I visited a coastal rescue and public-order service that flies its own aircraft and pays its own workshop to mend them. They want a hexacopter that carries a loudspeaker, to talk to people on beaches, roofs and in crowds. With sister services they would take 300 a year.

What they need:

- 27 minutes of hover with the loudspeaker on board, at about 900 W. Their chargers are for 22.2 V packs. Up to 2 kg of extra load below the body, for which they accept a shorter flight.
- At most 10 kg ready to fly without that load, and at most 2.0 m over the propeller tips.
- It travels in an estate car. The body must fit 600 x 600 x 500 mm, and no loose piece may be longer than 900 mm. One person puts it together without tools. No load-bearing part that is fitted in the field may come off in flight because one fastening was forgotten.
- Loudspeaker rated for at least 20 W, fed by their UHF voice radios (400 to 480 MHz). Before take-off it is aimed anywhere from straight down to at least 45 degrees forward, and it stays 30 mm clear of the ground on any setting.
- Level touchdown at 1 m/s with the extra load. People also lean on parked aircraft: 80 N down at the end of an arm.
- Rain and sea air. At dusk the pilot must tell nose from tail.
- Nobody may have to stand within reach of propellers that can start.

Broken arms and legs are their main repair bill, so these must change quickly and cheaply. They aim at a purchase price below 9,000 euros. Processes and suppliers are ours to choose.

The designer's answer:

I start with lift, because it sets the size of everything else. I expect 8.5 kg ready to fly, but size the drives for the permitted 10 kg plus 2 kg of load: 118 N, or 19.6 N per rotor. For control I want nearly twice that, so each rotor gets 35 N at most.

Six 559 mm propellers sweep 1.47 m². At 8.5 kg (83 N) the ideal hover power is 83^1.5 / √(2 × 1.225 × 1.47) = 400 W, so 900 W asks for an overall efficiency of 44 %. With 457 mm propellers at the same efficiency it would be 1,100 W, which breaks the target. I put the motors on a 600 mm radius. Neighbouring tips then clear by 600 − 559 = 41 mm, and the span is 1,200 + 559 = 1,759 mm.

The battery must give 900 W × 0.45 h = 405 Wh. A six-cell 22 Ah pack holds 488 Wh and leaves 17 %.

The motors drive directly. At 300 rpm/V and 22.2 V they idle at 6,660 rpm, above the 4,200 rpm that full thrust takes, so a reducer would only add wear. Full thrust needs 0.9 N m, which is the 28 A limit of the speed controller at 0.032 N m/A. Hover at 12 kg needs 0.9 × 19.6/35 = 0.50 N m against 0.55 rated. That is under a tenth in hand on an estimated torque, so the motor's heat is to be tested. I buy stator, magnets and propellers, and make the aluminium base and bell and a hardened 6 mm shaft. The lift goes from the shaft through a clip and shim into the lower of two 696 bearings. A wave washer preloads the two bearings against each other.

**Six arms that come off**

Whole, the aircraft won't go into a car. Arms that fold down save loose pieces, but a side arm reaches 488 mm from its joint to the end of its pod. Even at the permitted 500 mm height, with the canopy's crown 107 mm above the arms, the joint could be only 393 mm off the ground. The arms would hit the floor. Arms bolted on need tools. So each arm plugs into a root, and a broken one is exchanged whole.

A 23.95 mm shank enters a 24 mm seat for 42 mm. A key pin sets it upright, a sprung latch clicks into a notch, and an M33 x 1.5 lock ring pulls the flange against the root's face, which takes out the play. Ring and latch must both be released before the arm comes out, which answers the forgotten fastening. A blind-mate connector at the bottom of the seat joins power, signal and lamp leads, so no cable is handled or bent there.

The worst arm load is a person's 80 N at 454 mm from the joint face, 36 N m; full thrust gives 16 N m. The 28 x 25 mm carbon tube sees 80 × 406/786 = 41 N/mm² where it leaves the knuckle's spigot, and the knuckle's shank at the joint face 36,300/918 = 40 N/mm². The root's barrel sees 80 × 527/1,687 = 25 N/mm². Even three times as much at a slot stays below the 275 at which 6061 yields, and carbon laminate bears several hundred. Roots, knuckles and rings are turned from 6061, which suits 1,800 of each a year without special tooling.

**One frame, three plates**

The roots sit between two plates 32 mm apart, so an arm's bending becomes a pull in one plate and a push in the other. At the root's screws the moment is 80 × 539 = 43 N m, and over 35 mm between mid-planes that is 1.2 kN, or 310 N on each of four M3 screws. Two dowels per root hold the arm's direction.

Carbon laminate is the obvious plate material. In 3 mm aluminium the two plates and the deck weigh about 0.62 kg, and carbon would save about 0.26 kg. Under the 10 kg limit I have that mass in hand, and in hover it costs about 1.5 × 0.26/9.3 = 4 % of the power, so the price aim decides: 6061, laser-cut, tapped and anodised.

The battery goes on top, under a canopy held by two thumb screws, where it lifts straight out. Below, it would compete with the loudspeaker. It lies on rubber pads in a tray with end lips, held by two straps. Under the tray a hatch opens the power board. The flight controller and radios stand on the deck below, inside a belly of two identical halves that slide off to nose and tail with the legs in place.

**A horn shorter than its sound path**

A horn for speech wants length. The path I need is about 280 mm: 80 down the throat tube, 80 back up and 120 out. Laid straight below the driver it would end some 80 mm under the floor, and the 51 mm of spare packing height wouldn't rescue it. So the horn is folded: down the tube, back inside a reflector cap, out through the bell. The 25 W driver and its amplifier sit in a gasketed housing on top.

The horn tilts on two M4 screws in a bent 5052 bracket, with pegs as stops at 0 and 60 degrees. The screws have knurled 16 mm heads, because socket heads would take a hex key at every change of aim. Its lip is lowest near 37 degrees, √(115² + 86²) = 144 mm below the pivot. That leaves 39 mm to the floor and fixes the leg height.

The legs are my springs. I estimate 30 N/mm per strut, still to be tested. At 1 m/s and 10.5 kg, with the rotors still carrying the weight, the peak is √(120,000 × 10.5) = 1,120 N; I use 570 N per pair, 285 N per strut. A strut of 12 mm tube with 3 mm wall has a lever of 181 mm from skid to beam: 285 × 181/159 = 324 N/mm². At the permitted 12 kg it would be 300 N and 341 N/mm². The section through the outer bolt hole sees about the same, but the hole's edge roughly twice that. 6061 yields near 275 and would stay bent, while 7075-T6 yields near 500. Moulded carbon legs would be lighter, but a bent tube on two bolts is the cheaper repair.

**Moulds, power and building it**

Pod covers run to 1,800 a year and clearly repay a mould. I mould the canopy, the belly and the horn's plastic parts as well, since hand laminating puts labour into every piece. At 300 a year the canopy's tool is the slowest to repay. The plates, horn bracket and battery tray are laser-cut and need no moulds.

Hover draws 900/22.2 = 41 A, and six controllers at 25 A plus the electronics draw 152 A. The pack's plug takes 180 A and the drive switch 200 A. That switch is off unless a loop through the arming button and the control receiver is closed. The drives therefore stay dead while someone plugs in the pack, and are made live from the transmitter. The compass sits in the nose, 253 mm from the battery plug.

Arms, horn and landing gear are built as separate units. Roots, posts and boards go on the lower plate, then the upper plate closes the frame and the arms' power plugs are pushed home through the hatch. Gear, belly, horn, propellers, battery and canopy follow.

**Check against the brief**

- Hover 27 minutes at 900 W from a 22.2 V pack: met on paper only at 8.5 kg, to be flown. At 9.3 kg, which the aluminium I chose may bring, it's missed: it would take about 900 × (9.3/8.5)^1.5 = 1,030 W and nearly empty the pack. Larger propellers on longer arms must bring that down: with tips 41 mm apart, span and packing allow about 635 mm, for 1,030 × 559/635 = 907 W. The motors must then be stronger, since hover at 12 kg would take 0.50 × 635/559 = 0.57 N m against 0.55 rated. The weight that all this and the pods' feet add has to be worked out; carbon plates are the reserve. With 2 kg more I expect about 20 minutes.
- Extra 2 kg: lift met. Fixing missed: with the horn on board, the deck has no points for a second load. Points on the leg beams must take it by two fastenings; where it hangs in balance and clear of the horn has to be worked out.
- Mass: 8.5 kg estimated. With aluminium plates and legs it may come to 9.3 kg, still under 10; to be weighed.
- Span: met, 1,759 mm.
- Packing: met. The body is 527 x 512 x 449 mm, and the longest arm 785 mm with its blade turned in line.
- Assembly without tools: met for the arms. Ring or latch as an arm's sole fastening, and the battery on one strap: to be tested.
- Loudspeaker: met by the driver's rating, 25 W, with a UHF receiver for 400 to 480 MHz. From 18 V a bridge amplifier gives 8 ohm at most 18²/(2 × 8) = 20 W, less its losses, so its supply voltage must rise. What the amplifier then gives, and the loudness, are to be tested. Tilt 60 degrees and clearance 39 mm: met. The two knobs set the tilt by hand; that either holds the horn in flight if the other is forgotten is to be tested.
- Touchdown: strut stress met by calculation, except at the edge of the outer bolt hole, which passes yield; its life over many landings has to be worked out, and the strut thickened there if it's too short. The joints at the skids, and deck and studs with sideways drift, are to be tested.
- 80 N on an arm: strength met by calculation for tube, knuckle and root; bond and clamp are to be tested. Standing firm is missed: the empty aircraft tips at about 61 N on a side arm. Each pod must get a foot that catches the aircraft as it tips, yet ends high enough to stay off the ground in a landing a few degrees askew; its height has to be worked out. Skids wide enough, 80 × 600/(80 + 83) = 294 mm from the middle, would break the 600 mm packing limit.
- Rain and sea air: to be tested. The metal parts I make are anodised or stainless and the horn housing is sealed, but motors, belly and canopy are open to air and must drain.
- Dusk: met in layout, red lamps on the two front arms and green on the rest; range to be tested.
- Safe start: met in layout by the switch loop while the radio link holds; its behaviour at power-up is to be tested. Missed after a landing without the link: the receiver then keeps the loop closed, and the button lies within the rotors' reach. A device on board must open the loop on the ground by itself.
- Quick repair: met for arms, which change by hand. A leg takes two bolts and the two screws at its skid; the time is to be tested.
- Price: not costed. Aluminium plates, bent legs and exchangeable arms serve it.

The canopy runs close over the pack's upper corners, so a taller pack won't fit. I accept that, to keep the body low. But a pack that swells could be squeezed there and catch fire, so the canopy and its posts stand 6 mm higher than a new pack needs, about a tenth of its 58 mm. I buy only packs whose maker sets the limit of swelling at 6 mm or less, and one that reaches its limit is no longer flown.

The larger propellers on longer arms with stronger motors, the points for the second load, the pods' feet, the amplifier's higher supply and the device that opens the loop aren't in the model that follows. I won't release it without them.

design.py (build123d, millimetres) builds the pieces and their assembly, and ends with product, the parts list, where each made piece names the folder of its shop programs. Its other words: bodies: what moves as one, the first standing still; joins: how the copies of a body hold; joints: a tree, each at 0 in the pose drawn; stops: copies that meet at the end of a range; springs: their two ends; cables: drawn only; order: each copy with the way it comes from, and how far; show: about six seconds of the product at work; carries: the load of its use; yearly: how many are made in a year; spec: the ratings, loads, sizes and flows of such a product; drives: what moves each axis; tools: tool points with their payload; balances: it walks, flies, swims or balances. Part 1 of 3:

FILE: design.py
"""Hexacopter of 1200 mm with plug-in arms and a horn loudspeaker. The nose points to -y.

Pieces of the body are drawn about the middle of the arm plane, those of an arm's root about the middle of its
joint face, those of a pod about the point where the motor's axis meets the arm's. An arm runs along +x.
"""

import functools
import math
from bisect import bisect
from itertools import accumulate

from build123d import *


# ---------------------------------------------------------------- layout
ARM_PLANE = 342
ROTOR_R = 600
ARM_ANGLES = [0, 60, 120, 180, 240, 300]
SIDE_FACE, CORNER_FACE = 146, 191  # from the middle to the joint face of a root
FACES = [CORNER_FACE if a % 180 else SIDE_FACE for a in ARM_ANGLES]
BLADE_ANGLES = [-10, 67, 29, 95, 106, -25]
SPINS = [1, -1, 1, -1, 1, -1]  # 1 is anticlockwise from above
FRONT_ARMS, ANTENNA_ARMS = (4, 5), (0, 1, 2, 3)
M3_CLEAR, M4_CLEAR = 3.4, 4.5
CSK_D = 6.75  # ISO 10642 M3

# ---------------------------------------------------------------- centre frame
GAP = 32
LOWER_T, UPPER_T, DECK_T = 3, 3, 3
LOWER_TOP, UPPER_BOTTOM = -GAP / 2, GAP / 2
LOWER_BOTTOM, UPPER_TOP = LOWER_TOP - LOWER_T, UPPER_BOTTOM + UPPER_T
PLATE_HALF = [(17, -139), (45, -110), (73, -94), (73, 94), (45, 110), (24, 160)]
PLATE_CORNER = 6
HATCH_W, HATCH_L, KEY_HOLE = 78, 112, 6
SPACER_D, SPACER_TAP = 8, 12
POST_FLATS, POST_L = 8, 39
STUD_L, STUD_OUT = 20, 11  # M4, stainless; so much of it stands out of a deck post
POST_SPOTS = [(x, y) for x in (-66, 66) for y in (-72, 72)]  # beside the leg beams, whose load they take up to the frame
END_SPACERS = [(0, -132), (0, 154)]
DECK_TOP = LOWER_BOTTOM - POST_L
DECK_BOTTOM = DECK_TOP - DECK_T
DECK_W, DECK_L = 146, 200
GROMMET_BORE, GROMMET_HOLE, GROMMET_D, GROMMET_LIP = 11, 14, 18, 1.5
LOWER_GROMMETS = [(x, y) for x in (-18, 18) for y in (-66, 66)]
UPPER_GROMMET, DECK_GROMMET = (0, -114), (17, 46)

# ---------------------------------------------------------------- arm root
# An arm plugs into its root. A key sets it upright, the latch clicks into its notch, and the lock ring draws its flange against the root's face.
ROOT_L, BLOCK_L, HEAD_L = 97, 24, 26.5
ROOT_D, BARREL_D, HEAD_D = 44, 31, 38
WAY_D, ROOT_BORE, ROOT_BORE_L = 18, 25, 37  # an XT60 plug passes through root and knuckle
ROOT_HOLES = [(x, y) for x in (-92.5, -77.5) for y in (-9, 9)]
DOWEL_D, DOWEL_L, DOWEL_SPOTS, DOWEL_REAM = 3, 8, [(-85, -12), (-85, 12)], 6
DOWEL_SLOT_L = 4  # in the lower plate the first dowel has a hole, and the second a slot that points at it
PIN_D, PIN_L, PIN_GRIP, PIN_PLAY = 2.5, 6, 0.02, 0.02  # pins are so much tight in one piece and free in the other
SEAT_D, SEAT_L, SHANK_D, SHANK_L, FLANGE_D, FLANGE_T = 24, 54, 23.95, 42, 31, 3  # the shank leaves room for its anodising
KEY_X, KEY_W, KEY_DEPTH, KEY_FLARE = -13, DOWEL_D + 0.04, 1.5, 1
LOCK_D, LOCK_PITCH, LOCK_L = 33, 1.5, 6.5  # M33 x 1.5
ORING_D, ORING_CORD, ORING_GROOVE_W = 31, 1.5, 3  # squeezed by a fifth, it seals the thread and brakes the ring
RING_D, RING_X0, RING_X1 = 37, -9, 5.5
RING_SKIRT, RING_BORE, RING_RELIEF = 33.4, 28.4, 2.5
SPIGOT_D, SPIGOT_L, SPIGOT_BORE, SPIGOT_BORE_L = 24.8, 45, 21, 33
PIVOT_X, PIVOT_Z, PIVOT_L, PIVOT_EARS, PIVOT_SPOT = -22.5, 15.8, 12, 13, 5
LATCH_W, LATCH_BORE, LATCH_TRAVEL, LATCH_TOP, TAIL_X = 6, 2.6, 11, 21.5, -12
HOOK_X, HOOK_DEPTH, HOOK_RAMP, HOOK_PLAY = -35.5, 1.4, 34, 0.8
GROOVE_W, GROOVE_X0, GROOVE_X1, GROOVE_R, GROOVE_FLOOR = 6.3, -37.5, -10.7, 1.6, 13.3
NOTCH_X0, NOTCH_X1, NOTCH_FLOOR = HOOK_X - HOOK_PLAY, -29, 10.2
SPRING_X, SPRING_D, SPRING_WIRE, SPRING_FREE, SPRING_POCKET = -15.5, 4, 0.5, 9.3, 4.4
SPRING_FOOT, SPRING_HEAD = 12.9, 19.8
COUPLER_D, COUPLER_L, SHROUD_D, SHROUD_L, COUPLER_FLANGE_T = WAY_D - 0.1, 10, 20.6, 9.5, 2  # the arm's connector
CONTACTS = [(3.5, y, 0) for y in (-3.6, 3.6)] + [(1, y, z) for y in (-1.8, 1.8) for z in (-5.5, 5.5)]  # diameter, y and z
ANTENNA_X, ANTENNA_TOP, ANTENNA_L = -20, -20, 140
JACK_D, JACK_SEAT, JACK_THREAD = 8, -14, 6
COAX_W, COAX_FLOOR, COAX_SLOT_X, COAX_SLOT_L, COAX_SLOT_W = 2.5, -13.8, -67, 9, 5  # the jack's lead is potted in a groove under the root
SMA_D, SMA_PITCH = 6.35, 0.706  # 1/4-36 UNS

# ---------------------------------------------------------------- arm and pod
TUBE_D, TUBE_BORE = 28, 25
KNUCKLE_PIN_X, MOUNT_PIN_X = 11, -29  # a pin at each end of the tube keeps the motor upright
GRIP_D, GRIP_T, GRIP_X, GRIP_NOTCH = 25.7, 2, -46, (7, 2.6)
POD_SOCKET_X, POD_SOCKET_Z = -48, 3
ARM_LEADS = {"red": (3.5, 3.6, 0), "black": (3.5, -3.6, 0), "white": (2, 0, -5.5), "yellow": (1.5, 1.8, 5.5), "blue": (1.5, -1.8, 5.5)}  # diameter, y and z at the connector
WAVE_X, WAVE_STEP, WAVE_H, WAVES = 85, 27, 7, 8  # the leads lie in waves in the tube, so that their plugs can be drawn out of its end
CLAMP_X0, CLAMP_X1, CLAMP_W, CLAMP_SLIT = -40, -18, 44, 1
CLAMP_HOLES = [(x, y) for x in (-34, -24) for y in (-18, 18)]
CLAMP_EAR, CLAMP_WALL, CLAMP_TAP = 6, 1.8, 9
SADDLE_X1, TUBE_STOP_D = -16, 24
MOUNT_TOP, MOUNT_T = 17, 4
MOUNT_UNDER = MOUNT_TOP - MOUNT_T
MOUNT_OUTLINE = [(CLAMP_X0, CLAMP_W / 2), (SADDLE_X1, CLAMP_W / 2, 5.5), (-13, 27), (-5, 27), (12, 23), (21, 10)]  # half of it
COVER_HOLES = [(-9, -22.5), (-9, 22.5)]
ESC_HOLES = [(8, -19), (8, 19)]
ESC_X0, ESC_X1, ESC_W, ESC_H, ESC_EAR = -7, 17, 30, 10, 2.5
POD_D, POD_TAIL, POD_TAIL_W, POD_TAIL_R = 68, -45, 50, 8
POD_BOTTOM, POD_WALL, POD_EDGE, POD_DRAFT = -17.8, 1.6, 6, 1.2
LENS_X, LENS_D, LENS_FLANGE, LENS_FLANGE_T, LENS_RISE, LENS_WALL = 10, 26, 30, 1.2, 1.5, 1.4
LAMP_PITCH, LAMP_W, LAMP_L, LAMP_Z, LAMP_PLUG = 37, 16, 46, -9, (-1.5, 11)
BOARD_T = 1.6

# ---------------------------------------------------------------- motor and propeller
BELL_D, BELL_TOP, BELL_T, BELL_LIP = 66, 40.5, 3, 1
HUB_D, HUB_TOP, HUB_BORE, HUB_TAP = 18, 53, 5.98, 8
SPOKES, SPOKE_W, WINDOW_R0, WINDOW_R1, WINDOW_CORNER = 6, 5, 14, 28, 2.6
PILOT_D, PILOT_L, BASE_D, BASE_T, MOTOR_PCD = 18, 1, 36, 4.5, 30
STATOR_D, STATOR_BORE, STATOR_Z, STATOR_H, SLOTS, COIL_END = 58, 20, 23.5, 10, 24, 2.5
TOOTH_W, COIL_R0, COIL_R1 = 2.4, 19.5, 27.3
YOKE_BORE, MAGNET_BORE, POLES = 63.2, 59, 28
SHAFT_D, BEARING_D, BEARING_W, BEARING_RACE = 6, 15, 5, 8.9  # 696
BEARING_SEAT = BEARING_D - 0.01
BASE_BOTTOM, BASE_TOP, BASE_SHOULDER = MOUNT_TOP - PILOT_L, 36, 13
SHIM_T, CLIP_T, CLIP_GROOVE, SHAFT_END = 0.3, 0.7, 5, 13.7  # DIN 6799 5
SHAFT_COLLAR_D, SHAFT_COLLAR_T = 7.8, 0.8  # the bell is pressed on as far as the collar
WAVE_WASHER_D, WAVE_WASHER_BORE = 8.2, 6.4  # between collar and bearing; it preloads both bearings the way that the thrust acts
GRUB_Z, GRUB_GROOVE_D, GRUB_GROOVE_W = 47, 5.2, 4
PROP_D, PROP_HUB_D, PROP_HUB_T, PROP_BORE, PROP_PITCH = 559, 22, 6, 4, 12  # 22 x 6.6 inch, 4 bore and two M3 at 12
PROP_CAP_T = 2
BLADE = [(8.5, 15, 5.4, 0), (24, 17, 5, 5), (45, 27, 4.4, 18), (70, 37, 3.8, 21), (100, 39, 3.3, 16), (150, 35, 2.7, 11),
         (200, 29, 2.1, 8), (240, 23, 1.7, 7), (266, 18, 1.3, 6), (PROP_D / 2, 11, 0.9, 6)]  # radius, chord, thickness, pitch angle
MOTOR_HOLES = [(MOTOR_PCD / 2 * math.cos(math.radians(a)), MOTOR_PCD / 2 * math.sin(math.radians(a))) for a in range(45, 360, 90)]
PROP_HOLES = [(-PROP_PITCH / 2, 0), (PROP_PITCH / 2, 0)]

# ---------------------------------------------------------------- canopy and belly
SKIRT_Z, CANOPY_WALL = -22, 2.4
SWELLING = 6  # the canopy leaves this room above a new battery, which may swell
CANOPY = [(y, -w, w, SKIRT_Z, top + SWELLING, n, SKIRT_Z) for y, w, top, n in [
    (-160, 62, 77, 3), (-88, 78, 89, 4.1), (-50, 79, 94, 3.8), (20, 80, 101, 3.4), (100, 79, 100, 3.8), (175, 68, 92, 3.5)]]
CANOPY_ENDS = dict(start=(34, "dome"), end=(40, "dome"), at=Plane(origin=(0, 0, 0), x_dir=(0, 1, 0), z_dir=(0, 0, 1)))
NOTCH_R = 16.5
NOTCH_LAND_X, REAR_ARMS = 77, (1, 2)  # the skirt ends in a land ahead of each rear arm
SEAM_W, SEAM_DEPTH, SEAM_END = 1, 0.6, -130  # up the middle of the nose
KNOB_SPOTS, KNOB_D, KNOB_H, KNOB_THREAD = [(-55, -58), (55, -58)], 8, 11, 10
CANOPY_POST_L = 60 + SWELLING
KNOB_SEAT = UPPER_TOP + CANOPY_POST_L + CANOPY_WALL
RIB_FEET, RIB_L = [(24, -125), (12, 155)], 40
BELLY_TOP, BELLY_WALL, BELLY_SEAM = SKIRT_Z - 0.5, 1.8, 0.4
BELLY_RIM, BELLY_FLOOR, BELLY_WINDOW = (104, 250, 30), (80, 216, 16), (58, 188, 6)  # width, length, corner
BELLY_HOLES, BELLY_BOSS_D, BELLY_BOSS_H, BELLY_INSERT = [(x, y) for y in (-60, 60) for x in (-33, 33)], 7, 6, 4

# ---------------------------------------------------------------- landing gear
LEG_Y = 85
BEAM, BEAM_L, BEAM_BORE = 16, 144, 10
STRUT_D, STRUT_WALL, STRUT_X0, STRUT_X1, SOCKET_D = 12, 3, 42, 74, 12.1
STRUT_Z = DECK_BOTTOM - BEAM / 2
STRUT_BENDS = [(125, 45), (300, 40)]  # radius, angle
STRUT_BOLTS = (47, 57)
SKID_D, SKID_BORE, SKID_L = 16, 14, 500
SLEEVE_D, SLEEVE_BORE, SLEEVE_L, SLEEVE_END = 22, 15.6, 112, 6
SKID_Z = SLEEVE_D / 2 - ARM_PLANE
TEE_L, TEE_H, TEE_WALL, TEE_SLIT, TEE_WEB = 38, 34, 2.5, 0.6, 3
TEE_SCREW, TEE_BOSS, TEE_BOSS_H = (-12, 14), (12, 14), 8

# ---------------------------------------------------------------- battery and electronics
PACK_W, PACK_L, PACK_H, PACK_Y, PAD_W, PAD_T, TRAY_T = 91, 206, 58, 16, 36, 1, 2
PACK_Z = UPPER_TOP + PAD_T + TRAY_T
TRAY_BAY, TRAY_LIP_W, TRAY_LIP_H, TRAY_WIDE = PACK_L + 6, 70, 18, 78  # the bay takes a pack that is 5 over its length
TRAY_EAR_X, TRAY_EAR_Y, TRAY_EAR = 51, 30, 6
TRAY_HOLES = [(x, y) for x in (-TRAY_EAR_X, TRAY_EAR_X) for y in (-TRAY_EAR_Y, TRAY_EAR_Y)]
STRAP_Y, STRAP_W, STRAP_T = 66, 20, 1.2
INLET_Y, INLET_PITCH, INLET_SIZE, INLET_POLES, MAIN_LEAD_D = 140, 46, (36, 15), 18, 6.5  # QS10 panel socket, 8 AWG
SWITCH_Y, SWITCH_SIZE, SWITCH_PITCH = 137, (44, 24, 18), 52
BOARD_POST = 5
BOARD_Z = LOWER_TOP + BOARD_POST
BOARD_TOP = BOARD_Z + BOARD_T
POWER_W, POWER_L = 52, 112
POWER_HOLES = [(x, y) for x in (-21, 21) for y in (-51, 51)]
SOCKET_X, SOCKET_YS, XT60_PITCH, XT60_W, XT60_H = 18, [0, 28, 28, 0, -28, -28], 7.2, 15.5, 8.2  # XT60PW
PLUG_BACK = 24
SIGNAL_X, SIGNAL_YS = 18, [-14, 42, 42, -14, -42, -42]  # JST XH
SIDES = [1, 1, -1, -1, -1, 1]
FEED_X, FEED_Y, FEED_HOLE, XT60_HOLE = 5.5, 48, 5, 2.7
TRUNK_AT, TAP_AT, LAMP_FEED_AT = (0, -24), (-5, -50), (5, -50)
REGULATOR_W, REGULATOR_L, REGULATOR_Y = 56, 50, -101
REGULATOR_HOLES = [(x, y) for x in (-24, 24) for y in (-21, 21)]
REGULATOR_PLUGS = {"18 V": (-14.5, 20), "in": (-4, 20), "12 V": (5, 20), "5 V": (14.5, 20)}
SENSOR_Y, SENSOR_SIZE, SENSOR_PITCH = 99, (30, 26, 14), 38
PILOT_SIZE, DAMPER = (40, 52, 22), 8
DAMPER_SPOTS = [(x, y) for x in (-24, 24) for y in (-12, 12)]
LINK_AT, LINK_SIZE, LINK_HOLES = (0, -75), (52, 34, 13), [(-21, 2), (21, 2)]
MODEM_AT, MODEM_SIZE, MODEM_HOLES = (-12, 74), (30, 36, 13), [(-10, -1), (10, -1)]
AUDIO_AT, AUDIO_SIZE, AUDIO_HOLES = (16, 74), (22, 36, 13), [(-6, -1), (6, -1)]
BUTTON_AT, BUTTON_D, BUTTON_L = (14, -46), 12, 19
GNSS_Y, GNSS_D, GNSS_H, GNSS_PITCH, GNSS_POST, GNSS_WELL = -113, 38, 12, 28, 35, 2  # in the nose, the whole length of the body from the pack's tabs and leads
GNSS_Z = UPPER_TOP + GNSS_POST

# ---------------------------------------------------------------- loudspeaker
HANGER = 10
HANGER_SPOTS = [(x, y) for x in (-25, 25) for y in (-25, 25)]
BRACKET_TOP, BRACKET_T, BRACKET_SPAN, BRACKET_W, BRACKET_EYE = DECK_BOTTOM - HANGER, 2, 92, 60, 9
TRUNNION_Z, TRUNNION_D, INSERT_D, INSERT_L = -159, 10, 5, 5
TILT_KNOB_D, TILT_KNOB_H, TILT_KNOB_GRIP, TILT_KNOB_COLLAR, TILT_KNOB_THREAD = 16, 9.5, 3.5, 8, 8  # M4, turned by hand
TILT, PEG_D, PEG_BORE, PEG_R = 60, 7, 3, 18  # the mouth swings forward; at each end a peg meets the bracket's leg
HOUSING_TOP, HOUSING_D, HOUSING_TOP_D, HORN_WALL = -91, 70, 68, 2
HOUSING_STEP_Z, HOUSING_STEP = -109, 0.5
PILLAR_R, PILLAR_ANGLES, UPPER_PILLAR, LOWER_PILLAR = 27.5, (30, 150, 270), 15, 30
AMP_D, AMP_Z = 63, HOUSING_TOP - HORN_WALL - UPPER_PILLAR - BOARD_T
HORN_BACK = AMP_Z - LOWER_PILLAR
GASKET_T, GASKET_SET, SEAL_T = 3, 2.4, 0.5
FLARE = [(40.5, -148), (43.5, -167), (47, -189), (51.5, -210), (59.5, -232), (71, -254), (84, -270)]  # radius, height
MOUTH_D, MOUTH_Z = 172, -274
LEAD_Y, LEAD_D, LEAD_HOLE = 22, 3, 6
DRIVER_D, DRIVER_H, DRIVER_EXIT, DRIVER_R = 48, 25, 10, 17
DRIVER_LEADS = [(-4, -6), (4, -6)]
THROAT_FLANGE, THROAT_END, THROAT_MOUTH, THROAT_WALL, THROAT_DRAFT = 42, -222, 23, 1.8, 0.7
REFLECTOR_RIM, REFLECTOR_END, REFLECTOR_D, REFLECTOR_END_D, REFLECTOR_WALL = -153, -238, 46, 40, 1.8
REFLECTOR_ANGLES = (90, 210, 330)

UP, DOWN = (Align.CENTER, Align.CENTER, Align.MIN), (Align.CENTER, Align.CENTER, Align.MAX)
CUT = Mode.SUBTRACT


# ================================================================ helpers
def tan(degrees):
    return math.tan(math.radians(degrees))


def polar(radius, degrees):
    return radius * math.cos(math.radians(degrees)), radius * math.sin(math.radians(degrees))


def both_sides(half):
    """A closed outline from its half on +x."""
    return half + [(-p[0], *p[1:]) for p in reversed(half)]


def outline(points, plane=Plane.XZ, radius=0):
    """A sketch through points; a third number rounds that corner, and radius all the others."""
    with BuildSketch(plane) as sketch:
        with BuildLine():
            Polyline([p[:2] for p in points], close=True)
        make_face()
        for p in points:
            if r := p[2] if len(p) > 2 else radius:
                fillet(sketch.vertices().sort_by_distance((*p[:2], 0))[0], r)
    return sketch.sketch


def bores(spots, d, z0, z1):
    """Plain holes along z in the part being built."""
    with Locations([(x, y, min(z0, z1)) for x, y in spots]):
        Cylinder(d / 2, abs(z1 - z0), align=UP, mode=CUT)


def tapped_hole(d, pitch, depth, drilled):
    """The room of a blind tapped hole that runs from z = 0 down, with its drill's point."""
    core = (d - pitch) / 2
    with BuildPart() as hole:
        revolve(outline([(0, 0), (d / 2, 0), (d / 2, -depth), (core, -depth), (core, -drilled), (0, -drilled - core * tan(20))]), Axis.Z)
    return hole.part


def section(x, y0, y1, z0, z1, n, mid, slope):
    """The upper half of a full oval across X at x: y0 to y1 wide at height mid, up to z1. n: 2 an ellipse, 6 nearly square. It leans in by slope, the draft."""
    y, half, high = (y0 + y1) / 2, (y1 - y0) / 2, z1 - mid
    lean = min(slope * high, 0.6 * half)
    turns = [k * math.pi / 400 for k in range(401)]
    rise = [abs(math.sin(t)) ** (2 / n) if 0 < k < 400 else 0 for k, t in enumerate(turns)]
    fine = [Vector(x, y + (half - lean * r) * math.copysign(abs(math.cos(t)) ** (2 / n), math.cos(t)), mid + high * r) for t, r in zip(turns, rise)]
    run = [0, *accumulate((b - a).length for a, b in zip(fine, fine[1:]))]
    spots = [(bisect(run, s := run[-1] * k / 12) - 1, s) for k in range(1, 12)]
    points = [fine[0], *(fine[i] + (fine[i + 1] - fine[i]) * ((s - run[i]) / (run[i + 1] - run[i])) for i, s in spots), fine[-1]]
    ways = [Vector(0, -lean, way * high).normalized() * (run[-1] / 12) for way in (1, -1)]
    return Wire([Edge.make_spline(points, ways, parameters=list(range(13)), scale=False), Edge.make_line((x, y0, mid), (x, y1, mid))])


def domed(row, depth):
    """Rows that close an end as a dome of that depth."""
    x, y0, y1, z0, z1, n, mid = row
    return [(x + depth * (1 - math.sqrt(1 - f * f)), y0 * f, y1 * f, z0, mid + (z1 - mid) * f, n, mid) for f in (0.12, 0.2, 0.3, 0.4, 0.5, 0.6, 0.7, 0.8, 0.87, 0.93, 0.97, 0.99, 1)]


def even(rows, count=36):
    """Rows at even steps, on curves that pass through the given ones and never overshoot them."""
    steps = [math.hypot(b[0] - a[0], max(abs(v - u) for u, v in zip(a[1:5], b[1:5]))) for a, b in zip(rows, rows[1:])]
    rates = [[(v - u) / h for u, v in zip(a, b)] for a, b, h in zip(rows, rows[1:], steps)]
    slopes = [rates[0], *([2 * p * q / (p + q) if p * q > 0 else 0 for p, q in zip(a, b)] for a, b in zip(rates, rates[1:])), rates[-1]]
    out = []
    for i in range(count):
        s, k = i * sum(steps) / (count - 1), 0
        while k < len(steps) - 1 and s > steps[k]:
            s, k = s - steps[k], k + 1
        t, h = s / steps[k], steps[k]
        out.append([(1 + 2 * t) * (1 - t) ** 2 * a + t * (1 - t) ** 2 * h * p + t * t * (3 - 2 * t) * b + t * t * (t - 1) * h * q for a, b, p, q in zip(rows[k], rows[k + 1], slopes[k], slopes[k + 1])])
    return out


def body(rows, wall, start, end, at, draft=1.5):
    """A smooth half body through rows, with domed ends. With a wall: the room inside, which runs 1 past the rim."""
    def slope(k, i):
        a, b = rows[max(k - 1, 0)], rows[min(k + 1, len(rows) - 1)]
        return (b[i] - a[i]) / (b[0] - a[0])
    rows = [(r[0], *(r[i] + wall * math.hypot(1, slope(k, i)) * (1 if i % 2 else -1) for i in range(1, 5)), r[5], r[6] - bool(wall)) for k, r in enumerate(rows)]
    first, last = (rows[0][0] + wall, *rows[0][1:]), (rows[-1][0] - wall, *rows[-1][1:])
    rows = even(domed(first, start[0] - wall) + rows[1:-1] + domed(last, wall - end[0])[::-1])
    steep = [min(math.hypot(1, slope(k, 2)), 4) for k in range(len(rows))]
    return Solid.make_loft([at * section(*r, tan(draft) * s) for r, s in zip(rows, steep)])


def root_place(k):
    return Rot(0, 0, ARM_ANGLES[k]) * Pos(FACES[k], 0, 0)


def root_holes(spots=ROOT_HOLES):
    return [tuple((root_place(k) * Pos(x, y)).position)[:2] for k in range(6) for x, y in spots]


def shifted(spots, by):
    return [(x + by[0], y + by[1]) for x, y in spots]


# ================================================================ centre frame
SENSOR_HOLES = [(-SENSOR_PITCH / 2, SENSOR_Y), (SENSOR_PITCH / 2, SENSOR_Y)]
SWITCH_HOLES = [(-SWITCH_PITCH / 2, SWITCH_Y), (SWITCH_PITCH / 2, SWITCH_Y)]
GNSS_HOLES = [(-GNSS_PITCH / 2, GNSS_Y), (GNSS_PITCH / 2, GNSS_Y)]
BOARD_POSTS = POWER_HOLES + shifted(REGULATOR_HOLES, (0, REGULATOR_Y))
RADIO_HOLES = shifted(LINK_HOLES, LINK_AT) + shifted(MODEM_HOLES, MODEM_AT) + shifted(AUDIO_HOLES, AUDIO_AT)
LEG_BOLTS = [(s * x, y) for y in (-LEG_Y, LEG_Y) for s in (-1, 1) for x in STRUT_BOLTS]
LOWER_TAPS, UPPER_TAPS = BOARD_POSTS + SENSOR_HOLES + SWITCH_HOLES, TRAY_HOLES + GNSS_HOLES
INLET_HOLES = [(-INLET_PITCH / 2, INLET_Y), (INLET_PITCH / 2, INLET_Y)]
DECK_TAPS = DAMPER_SPOTS + HANGER_SPOTS + RADIO_HOLES


def dowel_slots():
    with BuildSketch() as slots:
        with Locations([root_place(k) * Pos(*DOWEL_SPOTS[1]) for k in range(6)]):
            SlotOverall(DOWEL_SLOT_L, DOWEL_D + PIN_PLAY, rotation=90)
    return slots.sketch


def make_lower_plate():
    with BuildPart() as plate:
        extrude(outline(both_sides(PLATE_HALF), Plane.XY, PLATE_CORNER), LOWER_T, dir=(0, 0, 1))
        with BuildSketch():
            RectangleRounded(56, 84, 10)
            with Locations((0, REGULATOR_Y)):
                RectangleRounded(36, 32, 8)
        extrude(amount=LOWER_T, mode=CUT)
        for spots, d in ((root_holes(), M3_CLEAR), (POST_SPOTS + END_SPACERS, M4_CLEAR), (LOWER_GROMMETS, GROMMET_HOLE), (LOWER_TAPS, 3),
                         (root_holes(DOWEL_SPOTS[:1]), DOWEL_D + PIN_PLAY)):
            bores(spots, d, 0, LOWER_T)
        extrude(dowel_slots(), LOWER_T, dir=(0, 0, 1), mode=CUT)
    return plate.part


def make_upper_plate():
    with BuildPart() as plate:
        extrude(outline(both_sides(PLATE_HALF), Plane.XY, PLATE_CORNER), UPPER_T, dir=(0, 0, 1))
        with BuildSketch():
            RectangleRounded(HATCH_W, HATCH_L, 10)  # the power board, its screws and the arms' plugs are reached through it
            with Locations((0, REGULATOR_Y)):
                with Locations((0, 13)):
                    RectangleRounded(36, 32, 8)
                with Locations(REGULATOR_HOLES):
                    Circle(KEY_HOLE / 2)
            with Locations((0, SENSOR_Y - 4)):
                RectangleRounded(48, 36, 8)
            with GridLocations(PACK_W + STRAP_T, 2 * STRAP_Y, 2, 2):
                SlotOverall(STRAP_W + 4, 3, rotation=90)
            with Locations((0, INLET_Y)):
                RectangleRounded(INLET_SIZE[0] + 0.6, INLET_SIZE[1] + 0.6, 1)
        extrude(amount=UPPER_T, mode=CUT)
        for spots, d in ((POST_SPOTS + END_SPACERS + KNOB_SPOTS, M4_CLEAR), ([UPPER_GROMMET], GROMMET_HOLE), (INLET_HOLES, M3_CLEAR), (UPPER_TAPS, 3)):
            bores(spots, d, 0, UPPER_T)
        with Locations([(x, y, UPPER_T) for x, y in root_holes()]):
            CounterSinkHole(M3_CLEAR / 2, CSK_D / 2, UPPER_T, 90)  # no head stands up under the battery
    return plate.part


def make_deck():
    half = [(46, -DECK_L / 2), (DECK_W / 2, -93), (DECK_W / 2, -46), (44, -28), (44, 28), (DECK_W / 2, 46), (DECK_W / 2, 93), (46, DECK_L / 2)]
    with BuildPart() as deck:
        extrude(outline(both_sides(half), Plane.XY, 5), DECK_T, dir=(0, 0, 1))
        with BuildSketch():
            with GridLocations(8, 1, 4, 1):
                SlotOverall(44, 4, rotation=90)  # air inlet of the belly
        extrude(amount=DECK_T, mode=CUT)
        for spots, d in ((POST_SPOTS + LEG_BOLTS, M4_CLEAR), (BELLY_HOLES, M3_CLEAR), ([DECK_GROMMET], GROMMET_HOLE), ([BUTTON_AT], BUTTON_D + 0.3), (DECK_TAPS, 3)):
            bores(spots, d, 0, DECK_T)
    return deck.part


def pillar(length):
    """A round pillar, tapped M4 at both ends."""
    r = SPACER_D / 2
    with BuildPart() as part:
        revolve(outline([(r - 0.3, 0), (r, 0.3), (r, length - 0.3), (r - 0.3, length), (0, length), (0, 0)]), Axis.Z)
        if length < 40:
            bores([(0, 0)], 3.3, 0, length)
        with Locations(Pos(0, 0, length), Rot(180, 0, 0)):
            add(tapped_hole(4, 0.7, SPACER_TAP, SPACER_TAP + 3), mode=CUT)
    return part.part


def make_spacer():
    return pillar(GAP)


def make_canopy_post():
    return pillar(CANOPY_POST_L)


def make_deck_post():
    """Tapped M4 at both ends. A steel stud in its top goes through the lower plate into a spacer, so it stays on the frame when the deck is taken off."""
    with BuildPart() as post:
        add(hexagon(POST_FLATS, POST_L))
        with Locations(Pos(0, 0, POST_L), Rot(180, 0, 0)):
            add(tapped_hole(4, 0.7, SPACER_TAP, SPACER_TAP + 3), mode=CUT)
    return post.part


def make_thumb_screw():
    r = KNOB_D / 2
    with BuildPart() as screw:
        revolve(outline([(0, KNOB_H), (r - 1, KNOB_H), (r, KNOB_H - 1), (r, 0), (1.5, 0), (1.5, -2), (2, -2), (2, 0.6 - KNOB_THREAD), (1.4, -KNOB_THREAD), (0, -KNOB_THREAD)]), Axis.Z)
    return screw.part


# ================================================================ arm root
HEAD_X = -LOCK_L - ORING_GROOVE_W
DOWEL_SEAT, PIN_SEAT, DOWEL_PILOT, PIN_PILOT = DOWEL_D - PIN_GRIP, PIN_D - PIN_GRIP, DOWEL_D - 0.2, PIN_D - 0.2
PLUG_END, SOCKET_END = COUPLER_L - SHANK_L, COUPLER_FLANGE_T - SEAT_L - COUPLER_L


def latch_pocket(x1, z):
    """The latch's groove in plan, from its inner end to x1."""
    with BuildSketch(Plane.XY.offset(z)) as pocket:
        with Locations(((GROOVE_X0 + x1) / 2, 0)):
            RectangleRounded(x1 - GROOVE_X0, GROOVE_W, GROOVE_R)
    return pocket.sketch


def make_arm_root():
    big, barrel, head, lock, groove = ROOT_D / 2, BARREL_D / 2, HEAD_D / 2, LOCK_D / 2, ORING_D / 2
    seat, way, bore, step = SEAT_D / 2, WAY_D / 2, ROOT_BORE / 2, ROOT_BORE_L - ROOT_L
    with BuildPart() as root:
        revolve(outline([(0, seat + 0.5), (0, lock - 1), (-1, lock), (-LOCK_L, lock), (-LOCK_L, groove), (HEAD_X, groove), (HEAD_X, head), (-HEAD_L, head),
                         (-HEAD_L, barrel), (BLOCK_L - ROOT_L, barrel), (BLOCK_L - ROOT_L, big), (-ROOT_L, big), (-ROOT_L, bore + 0.5), (0.5 - ROOT_L, bore),
                         (step, bore), (step + (bore - way) * tan(20), way), (-SEAT_L, way), (-SEAT_L, seat), (-0.5, seat)], Plane.XY), Axis.X)
        with BuildSketch(Plane.YZ.offset(-ROOT_L)):
            Circle(ROOT_D)
            Rectangle(GAP, GAP, mode=CUT)
        extrude(amount=BLOCK_L, mode=CUT)
        bores(ROOT_HOLES, 3, -GAP / 2, GAP / 2)
        bores(DOWEL_SPOTS, DOWEL_SEAT, -GAP / 2, DOWEL_REAM - GAP / 2)
        with Locations([Pos(x, y, -GAP / 2) * Rot(180, 0, 0) for x, y in DOWEL_SPOTS]):
            add(tapped_hole(DOWEL_SEAT, DOWEL_SEAT - DOWEL_PILOT, DOWEL_REAM, DOWEL_REAM + 1), mode=CUT)
        bores([(KEY_X, 0)], DOWEL_SEAT, -head, 0)
        # groove of the latch, window of its hook, pocket of its spring, and its pivot
        extrude(latch_pocket(GROOVE_X1, GROOVE_FLOOR), head, mode=CUT)
        extrude(latch_pocket(NOTCH_X1, 0), GROOVE_FLOOR, mode=CUT)
        bores([(SPRING_X, 0)], SPRING_POCKET, SPRING_FOOT, GROOVE_FLOOR)
        with Locations(Plane.XZ * Pos(PIVOT_X, PIVOT_Z)):
            Cylinder(PIN_SEAT / 2, HEAD_D, mode=CUT)
            with Locations([Rot(a, 0, 0) * Pos(0, 0, PIVOT_EARS / 2) for a in (0, 180)]):
                Cylinder(PIVOT_SPOT / 2, head, align=UP, mode=CUT)
        # pocket of the antenna's jack, and the way of its lead; where there is no antenna, the slot is a drain
        bores([(ANTENNA_X, 0)], JACK_D, JACK_SEAT, -head)
        with BuildSketch(Plane.XY.offset(COAX_FLOOR)):
            with Locations(((ANTENNA_X + COAX_SLOT_X) / 2, 0)):
                SlotCenterToCenter(ANTENNA_X - COAX_SLOT_X, COAX_W)
        extrude(amount=-head, mode=CUT)
        with BuildSketch():
            with Locations((COAX_SLOT_X, 0)):
                SlotOverall(COAX_SLOT_L, COAX_SLOT_W)
        extrude(amount=-head, mode=CUT)
    return root.part


def make_knuckle():
    """The arm's end: a shank for the root, a flange for the lock ring, and a spigot that is bonded and pinned in the tube."""
    shank, flange, spigot, way, bore = SHANK_D / 2, FLANGE_D / 2, SPIGOT_D / 2, WAY_D / 2, SPIGOT_BORE / 2
    end, key = FLANGE_T + SPIGOT_L, KEY_W / 2
    step = end - SPIGOT_BORE_L
    with BuildPart() as knuckle:
        revolve(outline([(-SHANK_L, way), (-SHANK_L, shank - 1), (1 - SHANK_L, shank), (0, shank), (0, flange), (FLANGE_T, flange), (FLANGE_T, spigot), (end - 0.8, spigot),
                         (end, spigot - 0.8), (end, bore), (step, bore), (step - (bore - way) * tan(20), way)], Plane.XY), Axis.X)
        with BuildSketch(Plane.XY.offset(KEY_DEPTH - SEAT_D / 2)):
            with Locations((KEY_X + 1, 0)):
                Circle(key)
            Polygon((KEY_X + 1, key), (2 * KEY_FLARE - SHANK_L, key), (-SHANK_L, key + KEY_FLARE), (-SHANK_L, -key - KEY_FLARE), (2 * KEY_FLARE - SHANK_L, -key), (KEY_X + 1, -key), align=None)
        extrude(amount=-KEY_DEPTH, mode=CUT)
        with Locations((NOTCH_X0, 0, NOTCH_FLOOR)):
            Box(NOTCH_X1 - NOTCH_X0, SHANK_D, shank, align=(Align.MIN, Align.CENTER, Align.MIN), mode=CUT)
        bores([(KNUCKLE_PIN_X, 0)], PIN_SEAT, -spigot, 0)
    return knuckle.part


def make_lock_ring():
    """A knurled union nut. It stays on the arm, between the knuckle's flange and the pod."""
    r, skirt, lock, lip, relief = RING_D / 2, RING_SKIRT / 2, LOCK_D / 2, RING_BORE / 2, FLANGE_T - RING_RELIEF
    with BuildPart() as nut:
        revolve(outline([(RING_X0, skirt + 0.3), (RING_X0, r), (RING_X1 - 1, r), (RING_X1, r - 1), (RING_X1, lip), (FLANGE_T, lip), (FLANGE_T, skirt), (relief, skirt),
                         (relief, lock), (-LOCK_L, lock), (-LOCK_L, skirt), (RING_X0 + 0.6, skirt)], Plane.XY), Axis.X)
    return nut.part


def make_o_ring():
    with BuildPart() as seal:
        Torus((ORING_D + ORING_CORD) / 2, ORING_CORD / 2)
    return seal.part


def latch_outline():
    """A rocker with a hook and a thumb tail. The hook lies below the pivot, so a pull on the arm draws it shut; its ramp lets the arm click in."""
    heel, low = GROOVE_FLOOR + 0.05, SEAT_D / 2 - HOOK_DEPTH
    boss = PIVOT_Z - heel
    knee = PIVOT_X + boss * tan(LATCH_TRAVEL / 2)
    return outline([(knee, heel, boss), (TAIL_X, heel + (TAIL_X - knee) * tan(LATCH_TRAVEL)), (TAIL_X, LATCH_TOP, 1), (PIVOT_X + 3, LATCH_TOP, 4), (HOOK_X, PIVOT_Z, 1.5),
                    (HOOK_X, low), (HOOK_X + 1, low), (HOOK_X + 1 + (heel - low) / tan(HOOK_RAMP), heel, 1.3)])


def make_latch():
    with BuildPart() as latch:
        extrude(latch_outline(), LATCH_W / 2, both=True)
        with Locations(Plane.XZ * Pos(PIVOT_X, PIVOT_Z)):
            Cylinder(LATCH_BORE / 2, LATCH_W, mode=CUT)
        bores([(SPRING_X, 0)], SPRING_POCKET, GROOVE_FLOOR, SPRING_HEAD)
    return latch.part


def contacts(x0, length):
    with BuildSketch(Plane.YZ.offset(x0)) as poles:
        for d, y, z in CONTACTS:
            with Locations((y, z)):
                Circle(d / 2)
    with BuildPart() as pins:
        extrude(poles.sketch, -length)
    return pins.part


def make_arm_plug():
    """Shrouded pins on the end of the knuckle."""
    r, shroud, floor, end = COUPLER_D / 2, SHROUD_D / 2, -SHANK_L - 1.5, -SHANK_L - SHROUD_L
    with BuildPart() as plug:
        revolve(outline([(PLUG_END, 0), (PLUG_END, r), (-SHANK_L, r), (-SHANK_L, shroud), (end, shroud), (end, r + 0.5), (end + 0.5, r), (floor, r), (floor, 0)], Plane.XY), Axis.X)
        add(contacts(floor, 7))
    return plug.part


def make_arm_socket():
    """The live half, at the bottom of the root's seat. Its nose stops 0.5 short of the plug, so that the flange seats first."""
    r, flange, face, nose = COUPLER_D / 2, SEAT_D / 2 - 0.05, COUPLER_FLANGE_T - SEAT_L, -SHANK_L - 2
    with BuildPart() as socket:
        revolve(outline([(SOCKET_END, 0), (SOCKET_END, r), (-SEAT_L, r), (-SEAT_L, flange), (face, flange), (face, r - 0.1), (nose - 0.5, r - 0.1), (nose, r - 0.6), (nose, 0)], Plane.XY), Axis.X)
        add(contacts(nose, 7), mode=CUT)
    return socket.part


def ring(outside, bore, height):
    with BuildPart() as part:
        Cylinder(outside / 2, height, align=UP)
        bores([(0, 0)], bore, 0, height)
    return part.part


def make_latch_spring():
    return ring(SPRING_D, SPRING_D - 2 * SPRING_WIRE, SPRING_HEAD - SPRING_FOOT)


def grip_window():
    """Round the pod's socket, with a notch for the three thin leads; x is down."""
    (wide, deep), top, side = GRIP_NOTCH, 0.1 - POD_SOCKET_Z - XT60_H / 2, XT60_W / 2 - 0.1
    under = top + XT60_H - 0.2
    half = [(top, side), (under, side), (under, wide / 2), (under + deep, wide / 2)]
    return half + [(x, -y) for x, y in reversed(half)]


def make_cable_grip():
    """Holds the harness's socket in the end of the tube."""
    with BuildPart() as grip:
        Cylinder(GRIP_D / 2, GRIP_T, align=UP)
        extrude(outline(grip_window(), Plane.XY), GRIP_T, dir=(0, 0, 1), mode=CUT)
    return grip.part


# ================================================================ arm and pod
def tube_length(face):
    return ROTOR_R + CLAMP_X1 - face - FLANGE_T


def arm_tube(face):
    """Along z, with a pin's hole near each end; x is down."""
    length = tube_length(face)
    with BuildPart() as tube:
        add(ring(TUBE_D, TUBE_BORE, length))
        with Locations(Pos(0, 0, KNUCKLE_PIN_X - FLANGE_T) * Rot(0, 90, 0), Pos(0, 0, length + MOUNT_PIN_X - CLAMP_X1) * Rot(0, -90, 0)):
            Cylinder((PIN_D + PIN_PLAY) / 2, TUBE_D, align=UP, mode=CUT)
    return tube.part


def make_side_tube():
    return arm_tube(SIDE_FACE)


def make_corner_tube():
    return arm_tube(CORNER_FACE)


def mount_outline():
    return outline(MOUNT_OUTLINE + [(x, -y, *r) for x, y, *r in reversed(MOUNT_OUTLINE)], Plane.XY, 3.5)


def make_motor_mount():
    with BuildPart() as mount:
        extrude(mount_outline().moved(Pos(0, 0, MOUNT_TOP)), MOUNT_TOP - CLAMP_SLIT / 2, dir=(0, 0, -1))
        with Locations((SADDLE_X1, 0, MOUNT_UNDER)):
            Box(POD_D, POD_D, MOUNT_TOP, align=(Align.MIN, Align.CENTER, Align.MAX), mode=CUT)
        # seat of the tube, with a shoulder for its end
        revolve(outline([(CLAMP_X0, 0), (CLAMP_X0, TUBE_D / 2), (CLAMP_X1, TUBE_D / 2), (CLAMP_X1, TUBE_STOP_D / 2), (SADDLE_X1, TUBE_STOP_D / 2), (SADDLE_X1, 0)], Plane.XY), Axis.X, mode=CUT)
        bores([(0, 0)], PILOT_D + 0.1, MOUNT_UNDER, MOUNT_TOP)
        bores(COVER_HOLES + ESC_HOLES, 3, MOUNT_UNDER, MOUNT_TOP)
        bores([(MOUNT_PIN_X, 0)], PIN_SEAT, 0, MOUNT_TOP)
        with Locations([Pos(x, y, MOUNT_UNDER) * Rot(180, 0, 0) for x, y in MOTOR_HOLES]):
            CounterSinkHole(M3_CLEAR / 2, CSK_D / 2, MOUNT_T, 90)
        with Locations([Pos(x, y, CLAMP_SLIT / 2) * Rot(180, 0, 0) for x, y in CLAMP_HOLES]):
            add(tapped_hole(3, 0.5, CLAMP_TAP, CLAMP_TAP + 2.5), mode=CUT)
    return mount.part


def clamp_cap_section():
    with BuildSketch(Plane.YZ) as cap:
        Circle(TUBE_D / 2 + CLAMP_WALL)
        Rectangle(CLAMP_W - 1, 2 * CLAMP_EAR)
        Circle(TUBE_D / 2, mode=CUT)
        with Locations((0, -CLAMP_SLIT / 2)):
            Rectangle(CLAMP_W, TUBE_D, align=(Align.CENTER, Align.MIN), mode=CUT)
    return cap.sketch


def make_clamp_cap():
    with BuildPart() as cap:
        extrude(clamp_cap_section().moved(Pos(CLAMP_X0, 0, 0)), CLAMP_X1 - CLAMP_X0, dir=(1, 0, 0))
        bores(CLAMP_HOLES, M3_CLEAR, -CLAMP_EAR, 0)
    return cap.part


def pod_plan(inset, z):
    """A circle under the motor and a tail over the clamp, with straight flanks."""
    big, small = POD_D / 2 - inset, POD_TAIL_R - inset
    cx, cy = POD_TAIL + POD_TAIL_R, POD_TAIL_W / 2 - POD_TAIL_R
    flank = math.degrees(math.atan2(cy, cx) - math.acos((big - small) / math.hypot(cx, cy)))
    (ax, ay), (bx, by) = polar(big, flank), polar(small, flank)
    with BuildSketch(Plane.XY.offset(z)) as plan:
        with BuildLine():
            ThreePointArc((ax, -ay), (big, 0), (ax, ay))
            for s in (1, -1):
                Line((ax, s * ay), (cx + bx, s * (cy + by)))
                RadiusArc((cx + bx, s * (cy + by)), (cx - small, s * cy), -s * small)
            Line((cx - small, cy), (cx - small, -cy))
        make_face()
    return plan.sketch


def pod_body(wall):
    floor, top = POD_BOTTOM + wall, MOUNT_TOP + bool(wall)
    with BuildPart() as pod:
        loft([pod_plan(wall + (MOUNT_TOP - z) * tan(POD_DRAFT), z) for z in (floor, top)], ruled=True)
        fillet(pod.edges().group_by(Axis.Z)[0], POD_EDGE - wall)
    return pod.part


def notch(radius, height):
    """A U about the x axis that opens by 3 degrees a side toward height."""
    (y, z), way = polar(radius, -3), math.copysign(1, height)
    mouth = y + (abs(height) - z) * tan(3)
    with BuildSketch(Plane.YZ) as sketch:
        with BuildLine():
            ThreePointArc((-y, way * z), (0, -way * radius), (y, way * z))
            Polyline((y, way * z), (mouth, height), (-mouth, height), (-y, way * z))
        make_face()
    return sketch.sketch


def pod_notch():
    with BuildPart() as part:
        extrude(notch(TUBE_D / 2 + 0.3, MOUNT_TOP + 1).moved(Pos(CLAMP_X0, 0, 0)), POD_D, dir=(-1, 0, 0))
    return part.part


POD_FLOOR = POD_BOTTOM + POD_WALL
LAMP_HOLES = [(LENS_X, -LAMP_PITCH / 2), (LENS_X, LAMP_PITCH / 2)]


def pod_wells():
    """The cover's screws sit deep in its bosses."""
    with BuildPart() as wells:
        with Locations([(x, y, POD_BOTTOM) for x, y in COVER_HOLES]):
            Cone(3.6, 3.1, MOUNT_UNDER - 2 - POD_BOTTOM, align=UP)
    return wells.part


def make_pod_cover():
    with BuildPart() as cover:
        add(pod_body(0))
        add(pod_body(POD_WALL), mode=CUT)
        add(pod_notch(), mode=CUT)
        with Locations([(x, y, POD_FLOOR - 0.4) for x, y in COVER_HOLES]):
            Cone(4.9, 4.4, MOUNT_UNDER - POD_FLOOR + 0.4, align=UP)
        add(pod_wells(), mode=CUT)
        bores(COVER_HOLES, M3_CLEAR, 0, MOUNT_UNDER)
        with Locations([(x, y, POD_FLOOR) for x, y in LAMP_HOLES]):
            Cone(2.6, 2.4, LAMP_Z - POD_FLOOR, align=UP)
        bores(LAMP_HOLES, 1.8, POD_FLOOR, LAMP_Z)
        bores([(LENS_X, 0)], LENS_D + 0.2, POD_BOTTOM, POD_FLOOR)
        with BuildSketch(Plane.XY.offset(POD_BOTTOM)):
            with Locations((-10, 0), (-15, 0)):
                SlotOverall(20, 2.5, rotation=90)  # air inlet and drain
        extrude(amount=POD_WALL, mode=CUT)
    return cover.part


def lens_section():
    r, inner, top = LENS_D / 2, LENS_D / 2 - LENS_WALL, LENS_FLANGE_T
    with BuildSketch(Plane.XZ) as sketch:
        with BuildLine():
            Polyline((inner - 0.1, -0.3), (inner, top), (LENS_FLANGE / 2, top), (LENS_FLANGE / 2, 0), (r, 0), (r, -POD_WALL))
            TangentArc((0, -POD_WALL - LENS_RISE), (r, -POD_WALL), tangent=(1, 0))
            Line((0, -POD_WALL - LENS_RISE), (0, LENS_WALL - POD_WALL - LENS_RISE))
            TangentArc((0, LENS_WALL - POD_WALL - LENS_RISE), (inner - 0.1, -0.3), tangent=(1, 0))
        make_face()
    return sketch.sketch


def make_lens():
    with BuildPart() as lens:
        revolve(lens_section(), Axis.Z)
    return lens.part


def make_lamp_board():
    with BuildPart() as board:
        with BuildSketch():
            SlotOverall(LAMP_L, LAMP_W, rotation=90)
        extrude(amount=BOARD_T)
        bores(shifted(LAMP_HOLES, (-LENS_X, 0)), 2.4, 0, BOARD_T)
    return board.part


def make_speed_controller():
    with BuildPart() as unit:
        with Locations(((ESC_X0 + ESC_X1) / 2, 0, MOUNT_UNDER)):
            Box(ESC_X1 - ESC_X0, ESC_W, ESC_H, align=DOWN)
        fillet(unit.edges().filter_by(Axis.Z), 2)
        with BuildSketch(Plane.XY.offset(MOUNT_UNDER)):
            with Locations((ESC_HOLES[0][0], 0)):
                SlotCenterToCenter(2 * ESC_HOLES[1][1], 7, rotation=90)
        extrude(amount=-ESC_EAR)
        bores(ESC_HOLES, M3_CLEAR, 0, MOUNT_UNDER)
    return unit.part


# ================================================================ motor and propeller
BASE_FLANGE_TOP, BELL_UNDER = MOUNT_TOP + BASE_T, BELL_TOP - BELL_T
STATOR_SEAT_D, STATOR_STEP_D, BELL_SPIGOT_D = STATOR_BORE - 0.05, 24, YOKE_BORE - 0.06
GROOVE_TOP, COLLAR_UNDER = BASE_BOTTOM - SHIM_T, BELL_UNDER - SHAFT_COLLAR_T
SHAFT_SHOULDER, SHAFT_TOP, SHAFT_TIP_D = HUB_TOP - 0.3, HUB_TOP + PROP_HUB_T + PROP_CAP_T, PROP_BORE - 0.05

def make_motor_base():
    seat, shoulder, neck = BEARING_SEAT / 2, BASE_SHOULDER / 2, STATOR_SEAT_D / 2
    with BuildPart() as base:
        revolve(outline([(seat + 0.3, BASE_BOTTOM), (PILOT_D / 2 - 0.3, BASE_BOTTOM), (PILOT_D / 2, BASE_BOTTOM + 0.3), (PILOT_D / 2, MOUNT_TOP), (BASE_D / 2, MOUNT_TOP),
                         (BASE_D / 2, BASE_FLANGE_TOP), (STATOR_STEP_D / 2, BASE_FLANGE_TOP), (STATOR_STEP_D / 2, STATOR_Z), (neck, STATOR_Z), (neck, BASE_TOP - 0.5),
                         (neck - 0.5, BASE_TOP), (seat + 0.3, BASE_TOP), (seat, BASE_TOP - 0.3), (seat, BASE_TOP - BEARING_W), (shoulder, BASE_TOP - BEARING_W),
                         (shoulder, BASE_BOTTOM + BEARING_W), (seat, BASE_BOTTOM + BEARING_W), (seat, BASE_BOTTOM + 0.3)]), Axis.Z)
        bores(MOTOR_HOLES, 3, MOUNT_TOP, BASE_FLANGE_TOP)
    return base.part


def bell_window():
    """The window between two spokes, about +x."""
    with BuildSketch() as window:
        Circle(WINDOW_R1)
        Circle(WINDOW_R0, mode=CUT)
        apex = SPOKE_W / 2 / math.sin(math.pi / SPOKES)
        Polygon((apex, 0), *shifted([polar(BELL_D, -180 / SPOKES), polar(BELL_D, 180 / SPOKES)], (apex, 0)), align=None, mode=Mode.INTERSECT)
        fillet([v for v in window.vertices() if abs(v.Y) > 0.1], WINDOW_CORNER)
    return window.sketch


def make_motor_bell():
    rim, hub, bore = BELL_D / 2, HUB_D / 2, HUB_BORE / 2
    with BuildPart() as bell:
        revolve(outline([(bore + 0.3, BELL_UNDER), (BELL_SPIGOT_D / 2 - 0.3, BELL_UNDER), (BELL_SPIGOT_D / 2, BELL_UNDER + 0.3),
                         (BELL_SPIGOT_D / 2, BELL_TOP - BELL_LIP), (rim, BELL_TOP - BELL_LIP), (rim, BELL_TOP - 0.5), (rim - 0.5, BELL_TOP), (hub + 3, BELL_TOP),
                         (hub, BELL_TOP + 3), (hub, HUB_TOP), (bore, HUB_TOP), (bore, BELL_UNDER + 0.3)]), Axis.Z)
        for k in range(SPOKES):
            extrude(bell_window().moved(Pos(0, 0, BELL_UNDER) * Rot(0, 0, 360 / SPOKES * k)), BELL_T, dir=(0, 0, 1), mode=CUT)
        with Locations([(x, y, HUB_TOP) for x, y in PROP_HOLES]):
            add(tapped_hole(3, 0.5, HUB_TAP, HUB_TAP + 2.5), mode=CUT)
        with Locations(Pos(0, 0, GRUB_Z) * Rot(-90, 0, 0)):
            Cylinder(1.5, HUB_D, align=UP, mode=CUT)
    return bell.part


def make_motor_shaft():
    r, tip, clip, grub, collar = SHAFT_D / 2, SHAFT_TIP_D / 2, CLIP_GROOVE / 2, GRUB_GROOVE_D / 2, SHAFT_COLLAR_D / 2
    low, g0, g1 = GROOVE_TOP - CLIP_T - 0.05, GRUB_Z - GRUB_GROOVE_W / 2, GRUB_Z + GRUB_GROOVE_W / 2
    with BuildPart() as shaft:
        revolve(outline([(0, SHAFT_END), (r - 0.3, SHAFT_END), (r, SHAFT_END + 0.3), (r, low), (clip, low), (clip, GROOVE_TOP), (r, GROOVE_TOP),
                         (r, COLLAR_UNDER), (collar, COLLAR_UNDER), (collar, BELL_UNDER), (r, BELL_UNDER), (r, g0), (grub, g0), (grub, g1), (r, g1),
                         (r, SHAFT_SHOULDER - 0.4), (r - 0.4, SHAFT_SHOULDER), (tip, SHAFT_SHOULDER), (tip, SHAFT_TOP - 0.4), (tip - 0.4, SHAFT_TOP), (0, SHAFT_TOP)]), Axis.Z)
    return shaft.part


def make_wave_washer():
    return ring(WAVE_WASHER_D, WAVE_WASHER_BORE, COLLAR_UNDER - BASE_TOP)


def make_stator_core():
    with BuildPart() as core:
        with BuildSketch():
            Circle(STATOR_D / 2)
            Circle(COIL_R1 + 0.3, mode=CUT)
            with PolarLocations(STATOR_D / 2, SLOTS, 180 / SLOTS):
                Rectangle(6, 1.6, mode=CUT)
            with PolarLocations(23, SLOTS):
                Rectangle(10, TOOTH_W)
            Circle(COIL_R0 - 0.3)
            Circle(STATOR_BORE / 2, mode=CUT)
        extrude(amount=STATOR_H)
    return core.part


def make_stator_winding():
    with BuildPart() as coil:
        extrude(outline([(COIL_R0, -2.3), (COIL_R1, -3.2), (COIL_R1, 3.2), (COIL_R0, 2.3)], Plane.XY.offset(-COIL_END)), STATOR_H + 2 * COIL_END, dir=(0, 0, 1))
        chamfer([e for e in coil.edges() if abs(e.center().Y) > 1 and abs(e.center().Z - STATOR_H / 2) > 1], 1.2)
        Box(STATOR_D, TOOTH_W, STATOR_H, align=UP, mode=CUT)
    with BuildPart() as winding:
        with PolarLocations(0, SLOTS):
            add(coil.part)
        with Locations((0, 0, -2)):
            add(ring(2 * COIL_R1 - 2, 2 * COIL_R1 - 6, 1.5))  # the links from coil to coil
    return winding.part


def make_magnet_ring():
    with BuildPart() as rotor:
        with BuildSketch(Plane.XY.offset(STATOR_Z - 1)):
            Circle(YOKE_BORE / 2)
            Circle(MAGNET_BORE / 2, mode=CUT)
            with PolarLocations(YOKE_BORE / 2, POLES):
                Rectangle(6, 1.2, mode=CUT)
        extrude(amount=STATOR_H + 2)
        with Locations((0, 0, BASE_FLANGE_TOP)):
            add(ring(BELL_D, YOKE_BORE, BELL_TOP - BELL_LIP - BASE_FLANGE_TOP))
    return rotor.part


def propeller(spin):
    foil = [(0.45, 0), (0.3, 0.5), (0, 0.55), (-0.3, 0.25), (-0.55, -0.12), (-0.3, -0.25), (0, -0.4), (0.3, -0.45)]
    with BuildPart() as blade:
        for radius, chord, thick, pitch in BLADE:
            with BuildSketch(Plane.YZ.offset(radius) * Pos(0, PROP_HUB_T / 2) * Rot(0, 0, spin * pitch)):
                with BuildLine():
                    Spline([(spin * c * chord, t * thick) for c, t in foil], periodic=True)
                make_face()
        loft()
    with BuildPart() as part:
        Cylinder(PROP_HUB_D / 2 + 1, PROP_HUB_T, align=UP)
        with PolarLocations(0, 2):
            add(blade.part)
        bores([(0, 0)], PROP_BORE, 0, PROP_HUB_T)
        bores(PROP_HOLES, M3_CLEAR, 0, PROP_HUB_T)
    return part.part


def make_propeller_ccw():
    return propeller(1)


def make_propeller_cw():
    return propeller(-1)


def make_propeller_cap():
    with BuildPart() as cap:
        Cylinder(PROP_HUB_D / 2, PROP_CAP_T, align=UP)
        bores([(0, 0)], PROP_BORE + 0.2, 0, PROP_CAP_T)
        bores(PROP_HOLES, M3_CLEAR, 0, PROP_CAP_T)
    return cap.part


# ================================================================ canopy and belly
@functools.cache
def canopy_body(wall):
    return body(CANOPY, wall, **CANOPY_ENDS)


def canopy_notches():
    """Openings in the skirt for the six arm roots. The rear ones meet its flanks at a slant, and turn square to them, so that the wall ends in a land."""
    with BuildPart() as part:
        for k in range(6):
            place, out = root_place(k) * Pos(BLOCK_L - ROOT_L - 8, 0, 0), Vector(SIDES[k], 0, 0)
            with BuildPart() as opening:
                extrude(notch(NOTCH_R, SKIRT_Z - 2).moved(place), 200, dir=(*polar(1, ARM_ANGLES[k]), 0))
                if k in REAR_ARMS:
                    split(bisect_by=Plane(out * NOTCH_LAND_X, z_dir=-out))
                    extrude(opening.faces().sort_by(Axis((0, 0, 0), out))[-1], 50, dir=out)
    return part.part


def knob_cones(low, high, z0, z1):
    with BuildPart() as part:
        with Locations([(x, y, z0) for x, y in KNOB_SPOTS]):
            Cone(low, high, z1 - z0, align=UP)
    return part.part


def canopy_inside():
    """Seats of the thumb screws, and four ribs that stand on the upper plate."""
    with BuildPart() as part:
        add(knob_cones(6.7, 7.6, KNOB_SEAT - CANOPY_WALL, KNOB_SEAT + 20))
        for x, y in both_sides(RIB_FEET):
            way = math.copysign(1, y)
            loft([outline([(x - t, y - way * lean), (x + t, y - way * lean), (x + t, y + way * RIB_L), (x - t, y + way * RIB_L)], Plane.XY.offset(z))
                  for z, t, lean in ((UPPER_TOP, 0.5, 0), (UPPER_TOP + 70, 1.2, 2))], ruled=True)
    return part.part


def canopy_seam():
    with BuildPart() as seam:
        groove = outline(both_sides([(SEAM_W / 2, SKIRT_Z - 0.5), (SEAM_W / 2 + 130 * tan(0.5), SKIRT_Z + 130)]), Plane.XZ.offset(-SEAM_END))
        extrude(groove, 50, dir=(0, -1, 0))
        add(canopy_body(SEAM_DEPTH), mode=CUT)
    return seam.part
